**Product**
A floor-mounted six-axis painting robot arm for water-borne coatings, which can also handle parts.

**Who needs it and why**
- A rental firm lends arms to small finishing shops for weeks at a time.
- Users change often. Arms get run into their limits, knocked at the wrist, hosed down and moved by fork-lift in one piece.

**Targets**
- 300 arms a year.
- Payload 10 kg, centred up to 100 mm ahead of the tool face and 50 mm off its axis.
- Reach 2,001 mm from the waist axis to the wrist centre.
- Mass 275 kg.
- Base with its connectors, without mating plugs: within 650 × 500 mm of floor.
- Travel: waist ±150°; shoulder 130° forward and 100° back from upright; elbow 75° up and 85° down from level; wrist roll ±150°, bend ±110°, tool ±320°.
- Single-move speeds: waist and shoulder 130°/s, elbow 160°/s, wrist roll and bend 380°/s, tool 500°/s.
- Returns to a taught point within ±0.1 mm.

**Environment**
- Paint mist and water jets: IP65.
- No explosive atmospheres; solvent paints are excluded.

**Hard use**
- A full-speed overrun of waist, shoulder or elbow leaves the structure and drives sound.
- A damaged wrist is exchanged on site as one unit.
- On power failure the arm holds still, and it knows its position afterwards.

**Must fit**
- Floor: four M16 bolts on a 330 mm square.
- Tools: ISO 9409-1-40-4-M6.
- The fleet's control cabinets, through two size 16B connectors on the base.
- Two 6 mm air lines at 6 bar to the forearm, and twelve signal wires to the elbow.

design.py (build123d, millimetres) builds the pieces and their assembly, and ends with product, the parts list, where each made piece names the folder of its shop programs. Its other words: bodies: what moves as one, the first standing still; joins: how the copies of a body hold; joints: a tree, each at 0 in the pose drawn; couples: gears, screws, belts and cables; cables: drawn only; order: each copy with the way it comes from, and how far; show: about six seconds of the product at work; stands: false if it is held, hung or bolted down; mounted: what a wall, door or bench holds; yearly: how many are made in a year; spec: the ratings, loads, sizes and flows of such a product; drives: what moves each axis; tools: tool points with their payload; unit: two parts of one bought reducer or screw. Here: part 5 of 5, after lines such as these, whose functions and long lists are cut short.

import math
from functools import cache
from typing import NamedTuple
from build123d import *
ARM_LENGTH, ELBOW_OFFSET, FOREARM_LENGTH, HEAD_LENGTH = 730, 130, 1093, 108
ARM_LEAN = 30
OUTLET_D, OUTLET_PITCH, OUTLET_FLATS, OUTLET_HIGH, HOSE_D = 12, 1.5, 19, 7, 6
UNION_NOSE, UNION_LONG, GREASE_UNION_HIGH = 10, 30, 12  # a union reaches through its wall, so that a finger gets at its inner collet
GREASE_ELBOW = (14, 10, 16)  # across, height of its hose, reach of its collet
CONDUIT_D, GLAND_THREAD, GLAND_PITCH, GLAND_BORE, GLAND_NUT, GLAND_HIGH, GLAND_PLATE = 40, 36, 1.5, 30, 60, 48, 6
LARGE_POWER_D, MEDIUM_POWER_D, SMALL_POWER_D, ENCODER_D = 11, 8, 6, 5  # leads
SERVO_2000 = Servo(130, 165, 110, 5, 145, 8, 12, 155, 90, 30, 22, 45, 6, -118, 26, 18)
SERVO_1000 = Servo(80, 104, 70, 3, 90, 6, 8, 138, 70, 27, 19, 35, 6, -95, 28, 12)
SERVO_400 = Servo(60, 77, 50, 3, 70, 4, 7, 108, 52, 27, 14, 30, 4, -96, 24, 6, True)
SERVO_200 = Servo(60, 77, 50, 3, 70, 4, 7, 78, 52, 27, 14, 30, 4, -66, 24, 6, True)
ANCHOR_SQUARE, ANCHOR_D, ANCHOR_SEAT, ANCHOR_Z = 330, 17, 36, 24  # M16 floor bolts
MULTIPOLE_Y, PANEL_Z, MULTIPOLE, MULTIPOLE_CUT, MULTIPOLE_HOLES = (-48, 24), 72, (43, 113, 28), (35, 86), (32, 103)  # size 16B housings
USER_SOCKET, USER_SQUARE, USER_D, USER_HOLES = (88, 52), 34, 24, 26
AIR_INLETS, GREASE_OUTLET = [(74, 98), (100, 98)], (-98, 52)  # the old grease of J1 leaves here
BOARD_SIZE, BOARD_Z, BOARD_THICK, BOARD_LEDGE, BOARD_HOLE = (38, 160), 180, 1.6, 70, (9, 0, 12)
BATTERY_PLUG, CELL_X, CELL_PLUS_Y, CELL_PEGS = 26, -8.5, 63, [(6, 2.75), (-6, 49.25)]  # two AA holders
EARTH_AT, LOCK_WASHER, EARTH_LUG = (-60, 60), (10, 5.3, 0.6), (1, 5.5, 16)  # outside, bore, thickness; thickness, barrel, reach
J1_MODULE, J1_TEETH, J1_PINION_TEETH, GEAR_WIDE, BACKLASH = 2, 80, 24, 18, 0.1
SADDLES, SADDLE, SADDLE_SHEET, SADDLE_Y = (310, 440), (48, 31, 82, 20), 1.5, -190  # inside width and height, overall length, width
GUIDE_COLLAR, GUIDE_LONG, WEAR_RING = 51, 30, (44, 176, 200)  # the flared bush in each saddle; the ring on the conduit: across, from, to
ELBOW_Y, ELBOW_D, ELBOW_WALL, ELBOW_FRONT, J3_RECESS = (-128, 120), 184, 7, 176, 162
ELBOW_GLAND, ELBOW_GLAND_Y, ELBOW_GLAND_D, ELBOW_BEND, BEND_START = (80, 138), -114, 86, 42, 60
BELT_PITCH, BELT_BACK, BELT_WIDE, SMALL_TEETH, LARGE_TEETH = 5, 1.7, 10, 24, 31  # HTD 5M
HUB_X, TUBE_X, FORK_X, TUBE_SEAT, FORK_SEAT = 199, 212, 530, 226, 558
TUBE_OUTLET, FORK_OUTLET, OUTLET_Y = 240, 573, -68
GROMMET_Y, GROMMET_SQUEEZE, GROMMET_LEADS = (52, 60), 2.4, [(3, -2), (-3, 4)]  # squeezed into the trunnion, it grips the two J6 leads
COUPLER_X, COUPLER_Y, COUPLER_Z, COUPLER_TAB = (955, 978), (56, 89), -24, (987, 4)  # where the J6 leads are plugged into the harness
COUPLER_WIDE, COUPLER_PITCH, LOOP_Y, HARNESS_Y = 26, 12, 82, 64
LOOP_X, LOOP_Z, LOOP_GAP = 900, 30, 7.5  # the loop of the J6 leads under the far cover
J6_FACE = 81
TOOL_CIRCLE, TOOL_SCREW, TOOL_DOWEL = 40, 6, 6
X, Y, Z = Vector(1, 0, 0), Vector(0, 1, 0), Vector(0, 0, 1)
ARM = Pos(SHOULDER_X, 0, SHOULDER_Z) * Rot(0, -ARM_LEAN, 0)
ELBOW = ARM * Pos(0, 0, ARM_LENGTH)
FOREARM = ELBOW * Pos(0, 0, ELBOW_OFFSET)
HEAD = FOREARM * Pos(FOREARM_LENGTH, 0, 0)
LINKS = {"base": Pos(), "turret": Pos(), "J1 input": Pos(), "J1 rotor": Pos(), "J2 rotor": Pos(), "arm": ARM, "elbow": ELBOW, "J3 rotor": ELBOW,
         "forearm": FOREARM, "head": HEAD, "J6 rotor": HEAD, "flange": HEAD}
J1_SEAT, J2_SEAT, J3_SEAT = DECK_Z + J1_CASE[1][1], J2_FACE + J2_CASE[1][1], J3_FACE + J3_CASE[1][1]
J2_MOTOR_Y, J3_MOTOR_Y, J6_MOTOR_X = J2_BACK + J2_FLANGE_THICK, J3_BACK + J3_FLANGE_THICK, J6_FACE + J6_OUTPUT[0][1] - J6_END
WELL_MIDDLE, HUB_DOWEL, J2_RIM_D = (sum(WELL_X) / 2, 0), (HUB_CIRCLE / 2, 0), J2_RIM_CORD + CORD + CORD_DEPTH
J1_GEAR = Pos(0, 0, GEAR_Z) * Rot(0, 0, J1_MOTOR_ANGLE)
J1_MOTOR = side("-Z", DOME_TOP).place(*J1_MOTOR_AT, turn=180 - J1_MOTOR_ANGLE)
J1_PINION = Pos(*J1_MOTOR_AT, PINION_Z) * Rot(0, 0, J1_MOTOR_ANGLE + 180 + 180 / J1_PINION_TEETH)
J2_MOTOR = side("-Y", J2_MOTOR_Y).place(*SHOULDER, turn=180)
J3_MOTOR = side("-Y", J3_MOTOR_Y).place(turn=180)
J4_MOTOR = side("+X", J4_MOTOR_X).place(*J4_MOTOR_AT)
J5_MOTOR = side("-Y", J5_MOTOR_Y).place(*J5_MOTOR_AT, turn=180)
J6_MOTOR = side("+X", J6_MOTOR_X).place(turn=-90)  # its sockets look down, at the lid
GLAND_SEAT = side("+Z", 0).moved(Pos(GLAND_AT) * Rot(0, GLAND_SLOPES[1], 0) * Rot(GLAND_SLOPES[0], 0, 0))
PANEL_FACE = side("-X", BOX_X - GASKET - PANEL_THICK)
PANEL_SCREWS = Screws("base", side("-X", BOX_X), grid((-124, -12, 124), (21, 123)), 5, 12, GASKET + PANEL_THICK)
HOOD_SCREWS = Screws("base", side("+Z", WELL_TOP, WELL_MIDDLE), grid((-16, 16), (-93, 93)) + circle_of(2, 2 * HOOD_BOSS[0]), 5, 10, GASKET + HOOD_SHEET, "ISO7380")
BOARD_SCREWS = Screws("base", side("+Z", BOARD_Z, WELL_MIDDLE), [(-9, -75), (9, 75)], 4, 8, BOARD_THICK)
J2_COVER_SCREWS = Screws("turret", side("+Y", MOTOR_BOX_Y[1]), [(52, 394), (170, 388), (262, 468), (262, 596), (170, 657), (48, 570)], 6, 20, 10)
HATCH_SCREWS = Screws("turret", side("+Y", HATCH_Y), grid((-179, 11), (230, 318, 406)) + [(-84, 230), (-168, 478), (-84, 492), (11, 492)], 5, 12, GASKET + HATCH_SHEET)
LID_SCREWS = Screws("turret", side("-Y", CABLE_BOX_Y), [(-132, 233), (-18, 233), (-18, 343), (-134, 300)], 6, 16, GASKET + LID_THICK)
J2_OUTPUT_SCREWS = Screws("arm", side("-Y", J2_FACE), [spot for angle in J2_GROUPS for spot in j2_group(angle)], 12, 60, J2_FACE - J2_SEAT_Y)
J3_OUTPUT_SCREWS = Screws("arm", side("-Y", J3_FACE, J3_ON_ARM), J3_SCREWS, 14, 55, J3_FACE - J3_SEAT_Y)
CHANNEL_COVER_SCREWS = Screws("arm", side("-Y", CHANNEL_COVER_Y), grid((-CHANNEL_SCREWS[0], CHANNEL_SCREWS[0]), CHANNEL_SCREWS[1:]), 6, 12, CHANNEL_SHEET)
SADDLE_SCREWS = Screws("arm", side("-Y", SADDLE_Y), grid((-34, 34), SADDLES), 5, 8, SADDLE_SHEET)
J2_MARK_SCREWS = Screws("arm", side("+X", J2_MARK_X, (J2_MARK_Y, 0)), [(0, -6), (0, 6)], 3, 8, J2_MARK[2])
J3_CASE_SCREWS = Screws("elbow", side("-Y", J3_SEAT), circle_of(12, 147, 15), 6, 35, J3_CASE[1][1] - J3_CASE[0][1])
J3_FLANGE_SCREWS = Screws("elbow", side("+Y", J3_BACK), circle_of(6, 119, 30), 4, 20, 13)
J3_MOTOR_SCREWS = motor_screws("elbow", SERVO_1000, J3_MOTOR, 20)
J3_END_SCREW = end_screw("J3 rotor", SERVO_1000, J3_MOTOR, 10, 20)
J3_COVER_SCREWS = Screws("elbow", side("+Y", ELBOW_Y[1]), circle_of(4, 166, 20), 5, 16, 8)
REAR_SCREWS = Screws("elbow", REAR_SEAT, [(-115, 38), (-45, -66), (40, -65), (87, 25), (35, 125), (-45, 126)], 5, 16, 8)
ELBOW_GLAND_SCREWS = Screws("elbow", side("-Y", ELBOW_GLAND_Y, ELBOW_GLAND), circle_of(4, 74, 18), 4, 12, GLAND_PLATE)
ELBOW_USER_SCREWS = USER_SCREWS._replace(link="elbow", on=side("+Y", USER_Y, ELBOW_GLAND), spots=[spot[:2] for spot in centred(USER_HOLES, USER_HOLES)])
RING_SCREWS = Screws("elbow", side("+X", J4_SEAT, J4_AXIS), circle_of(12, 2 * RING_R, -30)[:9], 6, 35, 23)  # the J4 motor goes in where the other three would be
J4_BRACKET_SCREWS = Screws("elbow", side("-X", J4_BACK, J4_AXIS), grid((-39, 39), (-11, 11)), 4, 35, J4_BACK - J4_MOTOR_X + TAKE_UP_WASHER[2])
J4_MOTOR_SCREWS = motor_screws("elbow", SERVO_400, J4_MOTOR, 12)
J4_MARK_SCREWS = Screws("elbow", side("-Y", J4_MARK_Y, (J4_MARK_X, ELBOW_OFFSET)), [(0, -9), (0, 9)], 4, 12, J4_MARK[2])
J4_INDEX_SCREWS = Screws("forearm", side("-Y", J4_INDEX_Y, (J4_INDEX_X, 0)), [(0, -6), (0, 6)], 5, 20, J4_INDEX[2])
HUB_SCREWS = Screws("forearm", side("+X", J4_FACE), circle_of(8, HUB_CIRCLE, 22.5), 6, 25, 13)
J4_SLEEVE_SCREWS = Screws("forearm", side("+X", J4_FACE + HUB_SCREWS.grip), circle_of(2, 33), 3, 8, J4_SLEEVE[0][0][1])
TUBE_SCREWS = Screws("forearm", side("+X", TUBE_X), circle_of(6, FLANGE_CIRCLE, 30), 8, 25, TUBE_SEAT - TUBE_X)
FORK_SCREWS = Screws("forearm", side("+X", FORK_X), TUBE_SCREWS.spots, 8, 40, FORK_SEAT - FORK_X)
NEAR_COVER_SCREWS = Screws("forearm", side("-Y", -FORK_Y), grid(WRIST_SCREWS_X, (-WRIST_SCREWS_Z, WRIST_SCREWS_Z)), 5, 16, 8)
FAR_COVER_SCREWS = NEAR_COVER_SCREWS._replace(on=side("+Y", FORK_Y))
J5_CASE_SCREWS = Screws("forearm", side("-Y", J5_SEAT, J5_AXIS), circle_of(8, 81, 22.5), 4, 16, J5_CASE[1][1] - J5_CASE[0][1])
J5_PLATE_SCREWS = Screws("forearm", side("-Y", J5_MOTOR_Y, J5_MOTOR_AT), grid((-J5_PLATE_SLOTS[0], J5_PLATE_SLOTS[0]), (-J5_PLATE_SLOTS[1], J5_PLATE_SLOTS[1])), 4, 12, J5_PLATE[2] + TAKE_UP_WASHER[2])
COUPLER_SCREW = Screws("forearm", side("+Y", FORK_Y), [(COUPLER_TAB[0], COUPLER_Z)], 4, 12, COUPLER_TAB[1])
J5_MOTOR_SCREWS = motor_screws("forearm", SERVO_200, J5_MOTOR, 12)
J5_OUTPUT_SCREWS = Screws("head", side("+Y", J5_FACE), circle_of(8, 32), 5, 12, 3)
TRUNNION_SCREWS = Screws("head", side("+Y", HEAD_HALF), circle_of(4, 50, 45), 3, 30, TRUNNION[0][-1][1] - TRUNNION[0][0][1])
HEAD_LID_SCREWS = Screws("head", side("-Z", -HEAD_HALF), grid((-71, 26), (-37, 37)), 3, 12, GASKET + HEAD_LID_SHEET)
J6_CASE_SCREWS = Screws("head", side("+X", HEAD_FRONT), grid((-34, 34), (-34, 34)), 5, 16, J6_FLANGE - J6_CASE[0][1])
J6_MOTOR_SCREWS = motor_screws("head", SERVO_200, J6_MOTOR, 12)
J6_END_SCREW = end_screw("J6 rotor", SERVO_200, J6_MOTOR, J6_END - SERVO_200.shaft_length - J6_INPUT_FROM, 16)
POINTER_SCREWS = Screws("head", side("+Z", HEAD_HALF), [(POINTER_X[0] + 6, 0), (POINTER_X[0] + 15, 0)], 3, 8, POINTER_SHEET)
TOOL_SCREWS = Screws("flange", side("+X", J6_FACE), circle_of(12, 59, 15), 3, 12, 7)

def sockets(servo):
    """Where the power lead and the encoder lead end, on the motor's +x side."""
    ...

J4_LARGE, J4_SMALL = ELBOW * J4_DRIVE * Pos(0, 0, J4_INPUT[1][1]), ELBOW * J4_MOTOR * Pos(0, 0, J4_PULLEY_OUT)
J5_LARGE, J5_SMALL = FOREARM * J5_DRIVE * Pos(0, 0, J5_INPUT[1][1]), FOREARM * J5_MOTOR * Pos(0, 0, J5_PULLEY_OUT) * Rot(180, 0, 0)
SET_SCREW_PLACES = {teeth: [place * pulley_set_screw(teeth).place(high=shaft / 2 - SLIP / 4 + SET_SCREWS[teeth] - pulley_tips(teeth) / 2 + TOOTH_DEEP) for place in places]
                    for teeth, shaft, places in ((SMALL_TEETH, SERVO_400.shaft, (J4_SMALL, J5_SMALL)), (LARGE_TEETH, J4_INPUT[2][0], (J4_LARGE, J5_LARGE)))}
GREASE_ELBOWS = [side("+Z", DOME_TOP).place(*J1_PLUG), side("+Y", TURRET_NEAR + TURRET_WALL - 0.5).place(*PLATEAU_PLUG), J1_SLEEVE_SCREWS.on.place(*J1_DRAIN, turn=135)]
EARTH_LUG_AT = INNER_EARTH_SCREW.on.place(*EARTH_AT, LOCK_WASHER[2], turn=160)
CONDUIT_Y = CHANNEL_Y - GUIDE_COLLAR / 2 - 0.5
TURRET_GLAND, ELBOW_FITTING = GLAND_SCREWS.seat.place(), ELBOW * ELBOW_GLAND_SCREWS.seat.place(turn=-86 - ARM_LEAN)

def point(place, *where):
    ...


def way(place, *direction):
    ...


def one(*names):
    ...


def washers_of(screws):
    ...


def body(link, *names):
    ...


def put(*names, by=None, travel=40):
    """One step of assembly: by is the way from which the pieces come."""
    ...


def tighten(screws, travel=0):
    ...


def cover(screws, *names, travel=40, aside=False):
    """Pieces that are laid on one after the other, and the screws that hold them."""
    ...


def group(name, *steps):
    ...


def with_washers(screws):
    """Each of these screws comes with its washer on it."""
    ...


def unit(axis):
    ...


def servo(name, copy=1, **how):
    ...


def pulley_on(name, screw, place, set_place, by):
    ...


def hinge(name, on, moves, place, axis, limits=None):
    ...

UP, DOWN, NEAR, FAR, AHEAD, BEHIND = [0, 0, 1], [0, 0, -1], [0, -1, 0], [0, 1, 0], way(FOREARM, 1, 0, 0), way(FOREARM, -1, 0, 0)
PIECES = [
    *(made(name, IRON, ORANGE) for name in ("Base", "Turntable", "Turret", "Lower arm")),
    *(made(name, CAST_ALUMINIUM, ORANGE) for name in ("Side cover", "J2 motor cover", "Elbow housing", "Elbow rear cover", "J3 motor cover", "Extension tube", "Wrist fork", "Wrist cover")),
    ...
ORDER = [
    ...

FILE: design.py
    group("lower arm", put("Lower arm"), put("J2 hub O-ring", "J2 port O-ring", "J3 hub O-ring", "J3 port O-ring", "Diamond pin-5", "Diamond pin-6", by=FAR), *cover(J2_MARK_SCREWS, "J2 marker")),
    *cover(J2_OUTPUT_SCREWS, "@lower arm"),

    # elbow
    group("J3 drive", unit("J3"), *cover(J3_FLANGE_SCREWS, "J3 flange O-ring", "J3 motor flange"), servo("Motor 1 kW", by=FAR, travel=50), tighten(J3_MOTOR_SCREWS), tighten(J3_END_SCREW, 60)),
    group("J4 motor", servo("Motor 400 W"), *pulley_on("Motor pulley-1", "Long set screw-1", J4_SMALL, SET_SCREW_PLACES[SMALL_TEETH][0], 1)),
    *with_washers(J4_BRACKET_SCREWS),
    group("J4 drive", unit("J4"), *pulley_on("Reducer pulley-1", "Short set screw-1", J4_LARGE, SET_SCREW_PLACES[LARGE_TEETH][0], 1),
          put("J4 belt", by=BEHIND), *cover(J4_BRACKET_SCREWS, "J4 motor bracket"), *cover(J4_MOTOR_SCREWS, "@J4 motor")),
    group("J4 ring", put("J4 ring"), put("J4 lip seal", by=AHEAD), put("Diamond pin-3", by=BEHIND)),
    group("elbow gland", put("Elbow gland plate"), put("Conduit elbow", by=NEAR, travel=15)),
    group("elbow", put("Elbow housing"), put("Diamond pin-2", by=AHEAD), *cover(J3_CASE_SCREWS, "@J3 drive", travel=260), put("@J4 drive", by=AHEAD, travel=220), *cover(RING_SCREWS, "@J4 ring"),
          put("Motor plug-1", "Motor plug-2", by=FAR, travel=10), put("Screw plug-6", "Screw plug-7", "Screw plug-9", "Gland O-ring-2", by=NEAR), *cover(ELBOW_USER_SCREWS, "Socket gasket-2", "User socket-2")),
    put("@elbow", by=FAR), tighten(J3_OUTPUT_SCREWS), put("Screw plug-4", "Screw plug-5", "Screw plug-8", by=NEAR), put("@elbow gland", by=NEAR), tighten(ELBOW_GLAND_SCREWS, 120),
    group("J4 hub", put("J4 hub"), put("Diamond pin-7", by=BEHIND), put("Tube O-ring-1", "Dowel-2", by=AHEAD)),
    *cover(HUB_SCREWS, "@J4 hub"), *cover(J4_SLEEVE_SCREWS, "J4 cable sleeve", travel=120), *cover(J4_MARK_SCREWS, "J4 marker"),
    # the wrist's leads and hoses are laid through the J4 sleeve now; each hose is pushed into its union through the open flange, which is bolted up after it
    group("tube", put("Extension tube"), put("Air fitting-3", by=NEAR), put("Tube O-ring-2", "Dowel-3", by=AHEAD)),
    *cover(TUBE_SCREWS, "@tube", aside=True), *cover(J4_INDEX_SCREWS, "J4 index"),
    # wrist
    group("J5 reducer", unit("J5"), *pulley_on("Reducer pulley-2", "Short set screw-2", J5_LARGE, SET_SCREW_PLACES[LARGE_TEETH][1], 1)),
    group("J5 motor", put("J5 motor plate"), servo("Motor 200 W", by=FAR), tighten(J5_MOTOR_SCREWS), *pulley_on("Motor pulley-2", "Long set screw-2", J5_SMALL, SET_SCREW_PLACES[SMALL_TEETH][1], -1)),
    group("J6 drive", unit("J6"), servo("Motor 200 W", 2, by=BEHIND), tighten(J6_MOTOR_SCREWS), tighten(J6_END_SCREW, 32)),
    group("trunnion", put("J5 trunnion"), put("J5 bearing inner", "J5 bearing outer", by=FAR), put("Trunnion O-ring", by=NEAR)),
    group("head", put("Tilting housing"), put("J5 output O-ring", by=NEAR)),
    *with_washers(J5_PLATE_SCREWS),
    group("wrist", put("Wrist fork"), put("Air fitting-4", by=NEAR), put("J5 lip seal", by=FAR), put("@head", by=AHEAD, travel=160), *cover(J5_CASE_SCREWS, "@J5 reducer"),
          tighten(J5_OUTPUT_SCREWS, 130), *cover(TRUNNION_SCREWS, "@trunnion"), *cover(J5_PLATE_SCREWS, "@J5 motor", travel=130),
          {"put": one("J5 belt"), "in_place": "wound"},  # endless: it is slipped over the pulleys while the motor plate is slack
          # the J6 leads are laid in their slots and out through the trunnion; the motor goes in bare, and is plugged through the lid's opening
          *cover(J6_CASE_SCREWS, "@J6 drive", travel=140), put("Motor plug-5", "Motor plug-6", by=way(HEAD, 0, 0, -1)), put("Lead grommet", by=FAR),
          {"put": one("Motor plug-3", "Motor plug-4"), "path": [way(FOREARM, -10, 0, 0), [0, 90, 0]]}, *cover(COUPLER_SCREW, "Lead coupler"),
          *cover(TOOL_SCREWS, "Tool O-ring", "Tool flange"), put("Screw plug-10", by=AHEAD), *cover(POINTER_SCREWS, "J6 pointer")),
    *cover(FORK_SCREWS, "@wrist", aside=True),
    # the rest of the harness is pulled down to the base, plugged and tied to its four bars, and the covers are closed over it
    *cover(PANEL_SCREWS, "Connector gasket", "@connector plate"), put("Battery board", by=UP), tighten(BOARD_SCREWS, 45), *cover(HOOD_SCREWS, "Hood gasket", "Battery hood", travel=80),
    *cover(HATCH_SCREWS, "Hatch gasket", "J1 hatch"), *cover(J2_COVER_SCREWS, "J2 cover gasket", "J2 motor cover"), *cover(LID_SCREWS, "Lid gasket", "Cable box lid"),
    *cover(J3_COVER_SCREWS, "J3 cover gasket", "J3 motor cover"), *cover(HEAD_LID_SCREWS, "Head gasket", "Head lid"),
    *cover(SADDLE_SCREWS, "Conduit guide-1", "Conduit guide-2", "Conduit saddle-1", "Conduit saddle-2", travel=70), *cover(CHANNEL_COVER_SCREWS, "Channel cover"),
    *cover(REAR_SCREWS, "Rear gasket", "Elbow rear cover"),
    *cover(NEAR_COVER_SCREWS, "Wrist gasket-1", "Wrist cover-1"), *cover(FAR_COVER_SCREWS, "Wrist gasket-2", "Wrist cover-2")]


# ---------------------------------------------------------------- the harness
# It is tied in the base and the turret, and in the elbow and the fork, and twists between them. Its ties, and the plugs at the large motors and the coupler, are left out
def lane(stations, radius=0, share=0):
    """A cable's way through stations of (link, point, direction). In a loom it keeps its place, a share of a turn, on a circle round them."""
    points, before, across = [], None, None
    for link, where, heading in stations:
        ahead = Vector(way(LINKS[link], *heading)).normalized()
        if before is None:
            across = Plane((0, 0, 0), z_dir=ahead).x_dir.rotate(Axis((0, 0, 0), ahead), 360 * share)
        elif before.cross(ahead).length > 1e-4:
            across = across.rotate(Axis((0, 0, 0), before.cross(ahead)), before.get_angle(ahead))
        points.append([link, [round(v, 2) for v in Vector(point(LINKS[link], *where)) + across * radius], [round(v, 4) for v in ahead]])
        before = ahead
    return points


def cable(d, finish, *lanes):
    return {"d": d, "finish": finish, "through": [station for stations in lanes for station in stations]}


def station(link, place, where, heading):
    return link, point(place, *where), way(place, *heading)


def plugged(link, place, servo, socket):
    return station(link, place, sockets(servo)[socket], -Y if servo.low_sockets else -X)


def from_multipole(connector, axis):
    """An axis's pins behind the power (0) or the encoder (1) connector."""
    return lane([("base", (PANEL_FACE.origin.X + 16, MULTIPOLE_Y[connector] + 8 * (-1) ** axis, PANEL_Z + 20 * ((axis - 1) // 2 - 1)), X)])


def up_the_waist(x, y):
    return [("base", (-135, y, 42 - 0.6 * x), X), ("base", (-56, y, 34 - x), X), ("base", (x, y, 88), Z), ("turret", (x, y, 248), Z)]


ELBOW_MOUTH, SWEEP, RAMP_SLOPE = ELBOW.inverse() * ELBOW_FITTING, ELBOW_BEND * math.sqrt(0.5), 0.1
# The conduit bows outward, and slides in its guides: 780 of it lie free at shoulder and elbow, and their two ranges ask 775 at most.
# It is soft corrugated polyurethane and a wearing part: at the rear ends of these ranges it bends to a radius of 45 to 60, under three of its own
# diameters but over five of the thickest lead in it. A ring saves it from the edge of the channel's cover.
IN_RING = [("arm", (0, CONDUIT_Y - 3 - RAMP_SLOPE * (WEAR_RING[2] - z), z), (0, RAMP_SLOPE, 1)) for z in WEAR_RING[1:]]
CONDUIT = [*(("turret", GLAND_SEAT.at(high=high), GLAND_SEAT.out) for high in (26, GLAND_PLATE + GLAND_HIGH)), ("arm", (-44, -286, -11), (0.64, 0, 0.77)), *IN_RING,
           ("arm", (0, CONDUIT_Y, SADDLES[0]), Z), ("arm", (0, CONDUIT_Y, 540), Z), ("arm", (24, -236, 690), (0.13, -0.22, 1)),
           station("elbow", ELBOW_MOUTH, (ELBOW_BEND, 0, BEND_START + ELBOW_BEND), -X)]
MAIN_LOOM = [*up_the_waist(0, -9), ("turret", (10, -54, 296), (0.2, -1, 0)), ("turret", (28, -131, 279), -Y), ("turret", GLAND_SEAT.at(high=-12), GLAND_SEAT.out), *CONDUIT,
             station("elbow", ELBOW_MOUTH, (ELBOW_BEND - SWEEP, 0, BEND_START + SWEEP), -X - Z), station("elbow", ELBOW_MOUTH, (0, 0, BEND_START), -Z), station("elbow", ELBOW_MOUTH, (0, 0, -24), -Z)]
WRIST_LOOM = [("elbow", (70, -34, 134), (0, 1, -0.15)), ("elbow", (104, 0, ELBOW_OFFSET), X), ("forearm", (HUB_X + 2, 0, 0), X)]
MAIN_LANES, WRIST_LANES = (11, 10), (6.3, 6)  # radius and count
POWER, ENCODER, EARTH, AIR, GREASE = "#e07818 rubber", "#2f7d3a rubber", "green-yellow rubber", "#2a62c9 plastic", "#202020 plastic"


def in_main(k):
    return lane(MAIN_LOOM, MAIN_LANES[0], k / MAIN_LANES[1])


def in_wrist(k):
    return in_main(k) + lane(WRIST_LOOM, WRIST_LANES[0], k / WRIST_LANES[1])


def at_coupler(k, y, heading):
    return "forearm", (COUPLER_X[0], y, COUPLER_Z + (0.5 - k) * COUPLER_PITCH), heading


def j6_lead(k):
    """From the coupler back round a loop, which rolls about 30 either way as J5 turns, then in a hook to the grommet, and back and down the head's slots."""
    y, (x, z), bend = LOOP_Y + (k - 0.5) * LOOP_GAP, GROMMET_LEADS[k], 3 * (SMALL_POWER_D, ENCODER_D)[k]
    plug, low = plugged("head", J6_MOTOR, SERVO_200, k), at_coupler(k, LOOP_Y, -X)[1][2]
    plug_x, slot_y, plug_z = Vector(plug[1]) + Y * 3 * SMALL_POWER_D
    in_slots = [("head", (x - bend, slot_y, z), -X), *[("head", (plug_x + bend, slot_y, z), -X), ("head", (plug_x, slot_y, z - bend), -Z)] * k, ("head", (plug_x, slot_y, plug_z + 3 * SMALL_POWER_D), -Z)]
    return lane([at_coupler(k, LOOP_Y, -X), ("forearm", (LOOP_X, y, low), -X), ("forearm", (LOOP_X - (LOOP_Z - low) / 2, y, (LOOP_Z + low) / 2), Z), ("forearm", (LOOP_X, y, LOOP_Z), X),
                 ("head", (x + bend, y, z + 2 * bend), X), ("head", (x + 2 * bend, y, z + bend), -Z), ("head", (x + bend, y, z), -X), ("head", (x, y - bend, z), -Y),
                 ("head", (x, slot_y + bend, z), -Y), *in_slots, plug])


def grease_elbow(link, copy, way):
    """A hose leaves (1) or enters (-1) a grease elbow."""
    return station(link, GREASE_ELBOWS[copy - 1], (GREASE_ELBOW[2], 0, GREASE_ELBOW[1]), X * way)


def motor_cables(k, finish, large, medium, small):
    """The power (0) or encoder (1) cables of the six motors."""
    j2_y, j3_y = J2_MOTOR_Y - sockets(SERVO_2000)[k].Z, J3_MOTOR_Y - sockets(SERVO_1000)[k].Z
    j4, j5 = (plugged(*motor, k)[1] for motor in (("elbow", J4_MOTOR, SERVO_400), ("forearm", J5_MOTOR, SERVO_200)))
    return [
        cable(large, finish, from_multipole(k, 1), lane([*up_the_waist(-7 - 10 * k, 14 - 6 * k), ("turret", (14 + 14 * k, -4 - 4 * k, 322 + SERVO_2000.socket_step * k), Z), plugged("turret", J1_MOTOR, SERVO_2000, k)])),
        cable(large, finish, from_multipole(k, 2), lane([*up_the_waist(7 + 10 * k, 14 - 6 * k), ("turret", (28, j2_y, 476), Z), plugged("turret", J2_MOTOR, SERVO_2000, k)])),
        cable(medium, finish, from_multipole(k, 3), in_main(9) if k else lane(MAIN_LOOM),
              lane([("elbow", (24, -36, 150 + 12 * k), (-1, 0.35, 0)), ("elbow", (-56, 4 + 16 * k, 104), (-0.6, 0.45, -0.65)), ("elbow", (-88, j3_y, 34), -Z), plugged("elbow", J3_MOTOR, SERVO_1000, k)])),
        cable(small, finish, from_multipole(k, 4), in_main(7 + k),
              lane([("elbow", (52 - 10 * k, -6, 148 + 8 * k), (-0.7, 1, 0)), ("elbow", (*j4[:2], j4[2] + 22), -Z), plugged("elbow", J4_MOTOR, SERVO_400, k)])),
        cable(small, finish, from_multipole(k, 5), in_wrist(k),
              lane([("forearm", (785, 8 * k - 12, -12), (1, 0, -0.2)), ("forearm", (j5[0] - 20, j5[1], j5[2] - 20), X), plugged("forearm", J5_MOTOR, SERVO_200, k)])),
        cable(small, finish, from_multipole(k, 6), in_wrist(2 + k), lane([("forearm", (785, 10, 4 - 8 * k), X), ("forearm", (850, 54, -6 - 9 * k), (1, 0.6, -0.2)), at_coupler(k, HARNESS_Y, X)])),
        cable(small, finish, j6_lead(k))]


BATTERY_X = WELL_MIDDLE[0] + BOARD_HOLE[0]
CABLES = [
    cable(CONDUIT_D, "#45474a rubber", lane(CONDUIT)), cable(WEAR_RING[0], "#26282a rubber", lane(IN_RING)),
    *motor_cables(0, POWER, LARGE_POWER_D, MEDIUM_POWER_D, SMALL_POWER_D), *motor_cables(1, ENCODER, *[ENCODER_D] * 3),
    *(cable(HOSE_D, AIR, lane([("base", PANEL_FACE.at(*inlet, -UNION_LONG), X)]), in_wrist(4 + k), lane([("forearm", (outlet - 34, -4, 0), X)] * k + [("forearm", (outlet, OUTLET_Y + UNION_LONG, 0), -Y)]))
      for k, (inlet, outlet) in enumerate(zip(AIR_INLETS, (TUBE_OUTLET, FORK_OUTLET)))),
    cable(HOSE_D, GREASE, lane([grease_elbow("turret", 2, 1), ("turret", (144, -51, 246), Y), grease_elbow("turret", 1, -1)])),
    cable(HOSE_D, GREASE, lane([grease_elbow("base", 3, 1), ("base", (-144, -72, 57), (-1, -0.7, -0.2)), ("base", PANEL_FACE.at(*GREASE_OUTLET, -UNION_LONG), -X)])),
    cable(4, EARTH, lane([("base", PANEL_FACE.at(MULTIPOLE_Y[0], PANEL_Z + 34, -16), X), ("base", (-205, -6, 72), (1, 0.7, -0.5)), ("base", (-125, 34, 60), (1, 0.45, 0.1)),
                          station("base", EARTH_LUG_AT, (EARTH_LUG[2], 0, EARTH_LUG[1] / 2), -X)])),
    cable(6, "#8a8c8e rubber", lane([("base", (PANEL_FACE.origin.X + 14, *USER_SOCKET), X)]), in_main(6), lane([("elbow", ELBOW_USER_SCREWS.on.at(high=-14), Y)])),
    cable(3.5, "#c0281e rubber", lane([("base", (BATTERY_X, BATTERY_PLUG, BOARD_Z + 8), Z), ("base", (BATTERY_X, BATTERY_PLUG / 2, BOARD_Z + 8 + BATTERY_PLUG / 2), -Y), ("base", (BATTERY_X, 0, BOARD_Z + 8), -Z),
                                       ("base", (BATTERY_X, 8, 130), -Z), ("base", (PANEL_FACE.origin.X + 16, MULTIPOLE_Y[1], PANEL_Z + 28), -X)]))]

product = {
    # It has no explosion protection: it sprays water-borne coatings and handles parts, and must not stand in solvent mist.
    "name": "Sealed six-axis robot for water-borne spraying and handling, 10 kg, 2 m",
    "yearly": 300,
    "pieces": {name: piece for entry in PIECES for name, piece in entry.items()},
    "bodies": {
        "base": body("base", "Base", "J1 reducer output", "J1 cable sleeve", "J1 hub O-ring", "J1 rim O-ring", "J1 port O-ring", "Diamond pin-4", "Grease elbow-3", "Grease union", "Screw plug-1",
                     "Toothed lock washer", "Earth lug", "J1 stop", "J1 stop pad-1", "J1 stop pad-2"),
        "turret": body("turret", "Turntable", "Turret", "J1 reducer case", "J1 bearing outer", "J1 lip seal", "J1 O-ring", "Motor 2 kW case-1", "Motor 2 kW case-2", "Eyebolt-1", "Eyebolt-2", "Side gasket",
                       "Side cover", "Lid gasket", "Cable box lid", "Turret gland plate", "Conduit gland", "Rear bumper", "Front bumper", "Hatch gasket", "J1 hatch", "J2 cover gasket", "J2 motor cover",
                       "J2 motor flange", "J2 flange O-ring", "J2 rim O-ring", "J2 reducer case", "Turret O-ring", "Gland O-ring-1", "Diamond pin-1", "Dowel-1", "Grease elbow-1", "Grease elbow-2",
                       "Screw plug-2", "Screw plug-3", "Stop dowel-1", "Stop dowel-2"),
        "arm": body("arm", "Lower arm", "J2 reducer output", "J2 hub O-ring", "J2 port O-ring", "J3 hub O-ring", "Channel cover", "Conduit saddle-1", "Conduit saddle-2", "J2 marker",
                    "Conduit guide-1", "Conduit guide-2", "J3 reducer output", "J3 port O-ring", "Diamond pin-5", "Diamond pin-6", "Screw plug-4", "Screw plug-5", "Screw plug-8"),
        "elbow": body("elbow", "Elbow housing", "J3 reducer case", "J3 motor flange", "J3 flange O-ring", "Motor 1 kW case", "J3 cover gasket", "J3 motor cover", "Rear gasket",
                      "Elbow rear cover", "Elbow gland plate", "Conduit elbow", "J4 ring", "J4 marker", "J4 lip seal", "J4 reducer case", "J4 motor bracket", "Motor 400 W case", "J4 belt",
                      "Diamond pin-2", "Diamond pin-3", "Screw plug-6", "Screw plug-7", "Screw plug-9", "Gland O-ring-2", "Socket gasket-2", "User socket-2", "Motor plug-1", "Motor plug-2",
                      *washers_of(J4_BRACKET_SCREWS)),
        "forearm": body("forearm", "Extension tube", "J4 reducer output", "J4 hub", "J4 cable sleeve", "Tube O-ring-1", "Tube O-ring-2", "Wrist fork", "Wrist gasket-1", "Wrist gasket-2",
                        "Wrist cover-1", "Wrist cover-2", "J5 motor plate", "Motor 200 W case-1", "J5 belt", "J5 reducer case", "J5 bearing outer", "J5 lip seal", "Dowel-2", "Dowel-3",
                        "Diamond pin-7", "J4 index", "Lead coupler", "Air fitting-3", "Air fitting-4", "Motor plug-3", "Motor plug-4", *washers_of(J5_PLATE_SCREWS)),
        "head": body("head", "Tilting housing", "J5 reducer output", "J5 bearing inner", "J5 trunnion", "Head gasket", "Head lid", "J6 pointer", "J6 reducer case", "Motor 200 W case-2",
                     "J5 output O-ring", "Trunnion O-ring", "Lead grommet", "Motor plug-5", "Motor plug-6"),
        "flange": body("flange", "Tool flange", "J6 reducer output", "Tool O-ring", "Screw plug-10"),
        "J1 input": body("J1 input", "J1 reducer input", "J1 centre gear", "J1 bearing inner"),
        "J1 rotor": body("J1 rotor", "Motor 2 kW rotor-1", "J1 pinion", "End washer"),
        "J2 rotor": body("J2 rotor", "Motor 2 kW rotor-2", "J2 reducer input"),
        "J3 rotor": body("J3 rotor", "Motor 1 kW rotor", "J3 reducer input"),
        "J4 input": one("J4 reducer input", "Reducer pulley-1", "Short set screw-1"),
        "J4 rotor": one("Motor 400 W rotor", "Motor pulley-1", "Long set screw-1"),
        "J5 input": one("J5 reducer input", "Reducer pulley-2", "Short set screw-2"),
        "J5 rotor": one("Motor 200 W rotor-1", "Motor pulley-2", "Long set screw-2"),
        "J6 rotor": body("J6 rotor", "Motor 200 W rotor-2", "J6 reducer input")},
    # Lip seals, sockets, dowels (m6) and the J1 reducer's input (k5) come oversize, and are drawn at their nominal sizes
    "joins": [[*one(a, b), "press"] for a, b in (
        ("J1 bearing inner", "J1 reducer input"), ("J1 bearing outer", "Turntable"), ("J5 bearing inner", "J5 trunnion"), ("Lead grommet", "J5 trunnion"),
        ("J1 lip seal", "Turntable"), ("J4 lip seal", "J4 ring"), ("J5 lip seal", "Wrist fork"),
        ("Diamond pin-1", "Turntable"), ("Dowel-1", "Turntable"), ("Diamond pin-2", "Elbow housing"), ("Diamond pin-3", "J4 ring"), ("Dowel-2", "J4 hub"), ("Dowel-3", "Extension tube"),
        ("Diamond pin-4", "Base"), ("Diamond pin-5", "Lower arm"), ("Diamond pin-6", "Lower arm"), ("Diamond pin-7", "J4 hub"), ("Stop dowel-1", "Turret"), ("Stop dowel-2", "Turret"),
        *((f"Motor plug-{k + 1}", case) for k, case in enumerate(case for case in ("Motor 400 W case", "Motor 200 W case-1", "Motor 200 W case-2") for _ in range(2))))]
             + [[*one(f"J1 stop pad-{copy}", "J1 stop"), "glue"] for copy in (1, 2)],
    "joints": [
        hinge("J1", "base", "turret", Pos(0, 0, J1_SEAT), Z, [-172, 172]),
        hinge("J2", "turret", "arm", ARM * Pos(0, J2_SEAT, 0), Y, [-115 + ARM_LEAN, 147 + ARM_LEAN]),
        hinge("J3", "arm", "elbow", ELBOW * Pos(0, J3_SEAT, 0), -Y, [-98, 83]),
        hinge("J4", "elbow", "forearm", FOREARM * Pos(ELBOW_FRONT, 0, 0), X, [-167, 167]),
        hinge("J5", "forearm", "head", HEAD, -Y, [-125, 125]),
        hinge("J6", "head", "flange", HEAD * Pos(J6_FACE, 0, 0), X, [-360, 360]),
        hinge("J1 input", "turret", "J1 input", J1_GEAR, Z), hinge("J1 rotor", "turret", "J1 rotor", J1_PINION, Z),
        hinge("J2 rotor", "turret", "J2 rotor", J2_MOTOR, -Z), hinge("J3 rotor", "elbow", "J3 rotor", ELBOW * J3_MOTOR, Z),
        hinge("J4 input", "elbow", "J4 input", J4_LARGE, -Z), hinge("J4 rotor", "elbow", "J4 rotor", J4_SMALL, Z),
        hinge("J5 input", "forearm", "J5 input", J5_LARGE, Z), hinge("J5 rotor", "forearm", "J5 rotor", J5_SMALL, -Z),
        hinge("J6 rotor", "head", "J6 rotor", HEAD * J6_MOTOR, Z)],
    "couples": [
        *({"follows": follows, "drive": axis, "ratio": ratio, "between": one(f"{axis} reducer input", f"{axis} reducer output"), "unit": True}
          for follows, axis, ratio in (("J1 input", "J1", 36.75), ("J2 rotor", "J2", 121), ("J3 rotor", "J3", -141), ("J4 input", "J4", -50), ("J5 input", "J5", -50), ("J6 rotor", "J6", -50))),
        {"follows": "J1 rotor", "drive": "J1 input", "ratio": -J1_TEETH / J1_PINION_TEETH, "between": one("J1 pinion", "J1 centre gear")},
        {"follows": "J4 rotor", "drive": "J4 input", "between": one("Motor pulley-1", "Reducer pulley-1"), "belt": "J4 belt-1"},
        {"follows": "J5 rotor", "drive": "J5 input", "between": one("Motor pulley-2", "Reducer pulley-2"), "belt": "J5 belt-1"}],
    # rated: the motor's torque, times the ratio, times 0.8 (0.75 with a belt), and no more than the reducer bears.
    # The top speeds are those of single moves: on J1 and J2 they ask 3060 rpm, on J3 4300, within the motors' intermittent range.
    "drives": [{"joint": axis, "by": [f"{name} case-{copy}", f"{name} rotor-{copy}"], "rated": rated, "peak": peak, "speed": speed, "brake": True} for axis, name, copy, rated, peak, speed in (
        ("J1", "Motor 2 kW", 1, 930, 2450, 150), ("J2", "Motor 2 kW", 2, 920, 2690, 150), ("J3", "Motor 1 kW", 1, 358, 920, 183),
        ("J4", "Motor 400 W", 1, 61, 184, 430), ("J5", "Motor 200 W", 1, 31, 73, 430), ("J6", "Motor 200 W", 2, 25.6, 73, 602))],
    "tools": [{"on": "Tool flange-1", "at": point(HEAD, HEAD_LENGTH, 0, 0), "payload_kg": 10}],
    # Supply and control stand in the cabinet: 380 V three-phase, 3.7 kVA. Its leads end at the base's two multipole connectors.
    #   Motor rail: 220 V from six servo drives, each with its own power cable (U, V, W, earth and the brake pair) from the first connector.
    #     J1, J2: 10 A, 30 A peak, 1.5 mm2. J3: 5 A, 15 A peak, 0.75 mm2. J4: 2.8 A, 8.4 A peak; J5, J6: 1.6 A, 4.8 A peak; 0.5 mm2.
    #     Each drive limits its current, and trips on overload. The phases of J1 and J2 take the six 40 A poles; of the 10 A poles, each phase of J3 takes two,
    #     those of J4 to J6 nine, and the brakes twelve. The leads of J6 are parted at the coupler under the far wrist cover.
    #   Brake rail: 24 V 4 A, one relay output a brake; 0.9 A each on J1 and J2, 0.4 A on J3, 0.3 A on J4 to J6.
    #   Encoder rail: 5 V 0.2 A from each drive, with its RS-485 pair, in the encoder cables from the second connector.
    #   Back-up rail: 3.6 V 0.3 mA from the battery board, by the battery lead to the second connector, and on in the encoder cables.
    #   User lines: twelve wires for 24 V 1 A from socket to socket; two air hoses for 6 bar from the base to the forearm.
    #   Stop: buttons on cabinet and pendant, in two channels, open the motor rail's contactors and the brake rail, so that the springs set the brakes.
    #   Earth: the earth cores end on the motor cases; a lead of 4 mm2 joins the first connector's earth to its own screw under the deck,
    #     and the base has earth screws outside too. The other green leads are the encoders'.
    "cables": CABLES,
    "order": ORDER,
    "show": [{"move": {"J1": -35, "J2": 45, "J3": 12, "J4": 90, "J5": -35, "J6": -90}, "seconds": 1.3},
             {"move": {"J1": 35, "J5": 35}, "seconds": 1.2, "steady": True},
             {"move": {"J2": 58, "J3": 16, "J6": 270}, "seconds": 0.9},
             {"move": {"J1": -35, "J5": -35}, "seconds": 1.2, "steady": True},
             {"move": {"J1": 0, "J2": 0, "J3": 0, "J4": 0, "J5": 0, "J6": 0}, "seconds": 1.4}],
    "stands": False, "mounted": ["Base-1"],
    "spec": {"grams": 275000, "ip": 65, "mates": [["Base-1", f"holes {ANCHOR_SQUARE}"], ["Tool flange-1", f"PCD {TOOL_CIRCLE}"]]},
}
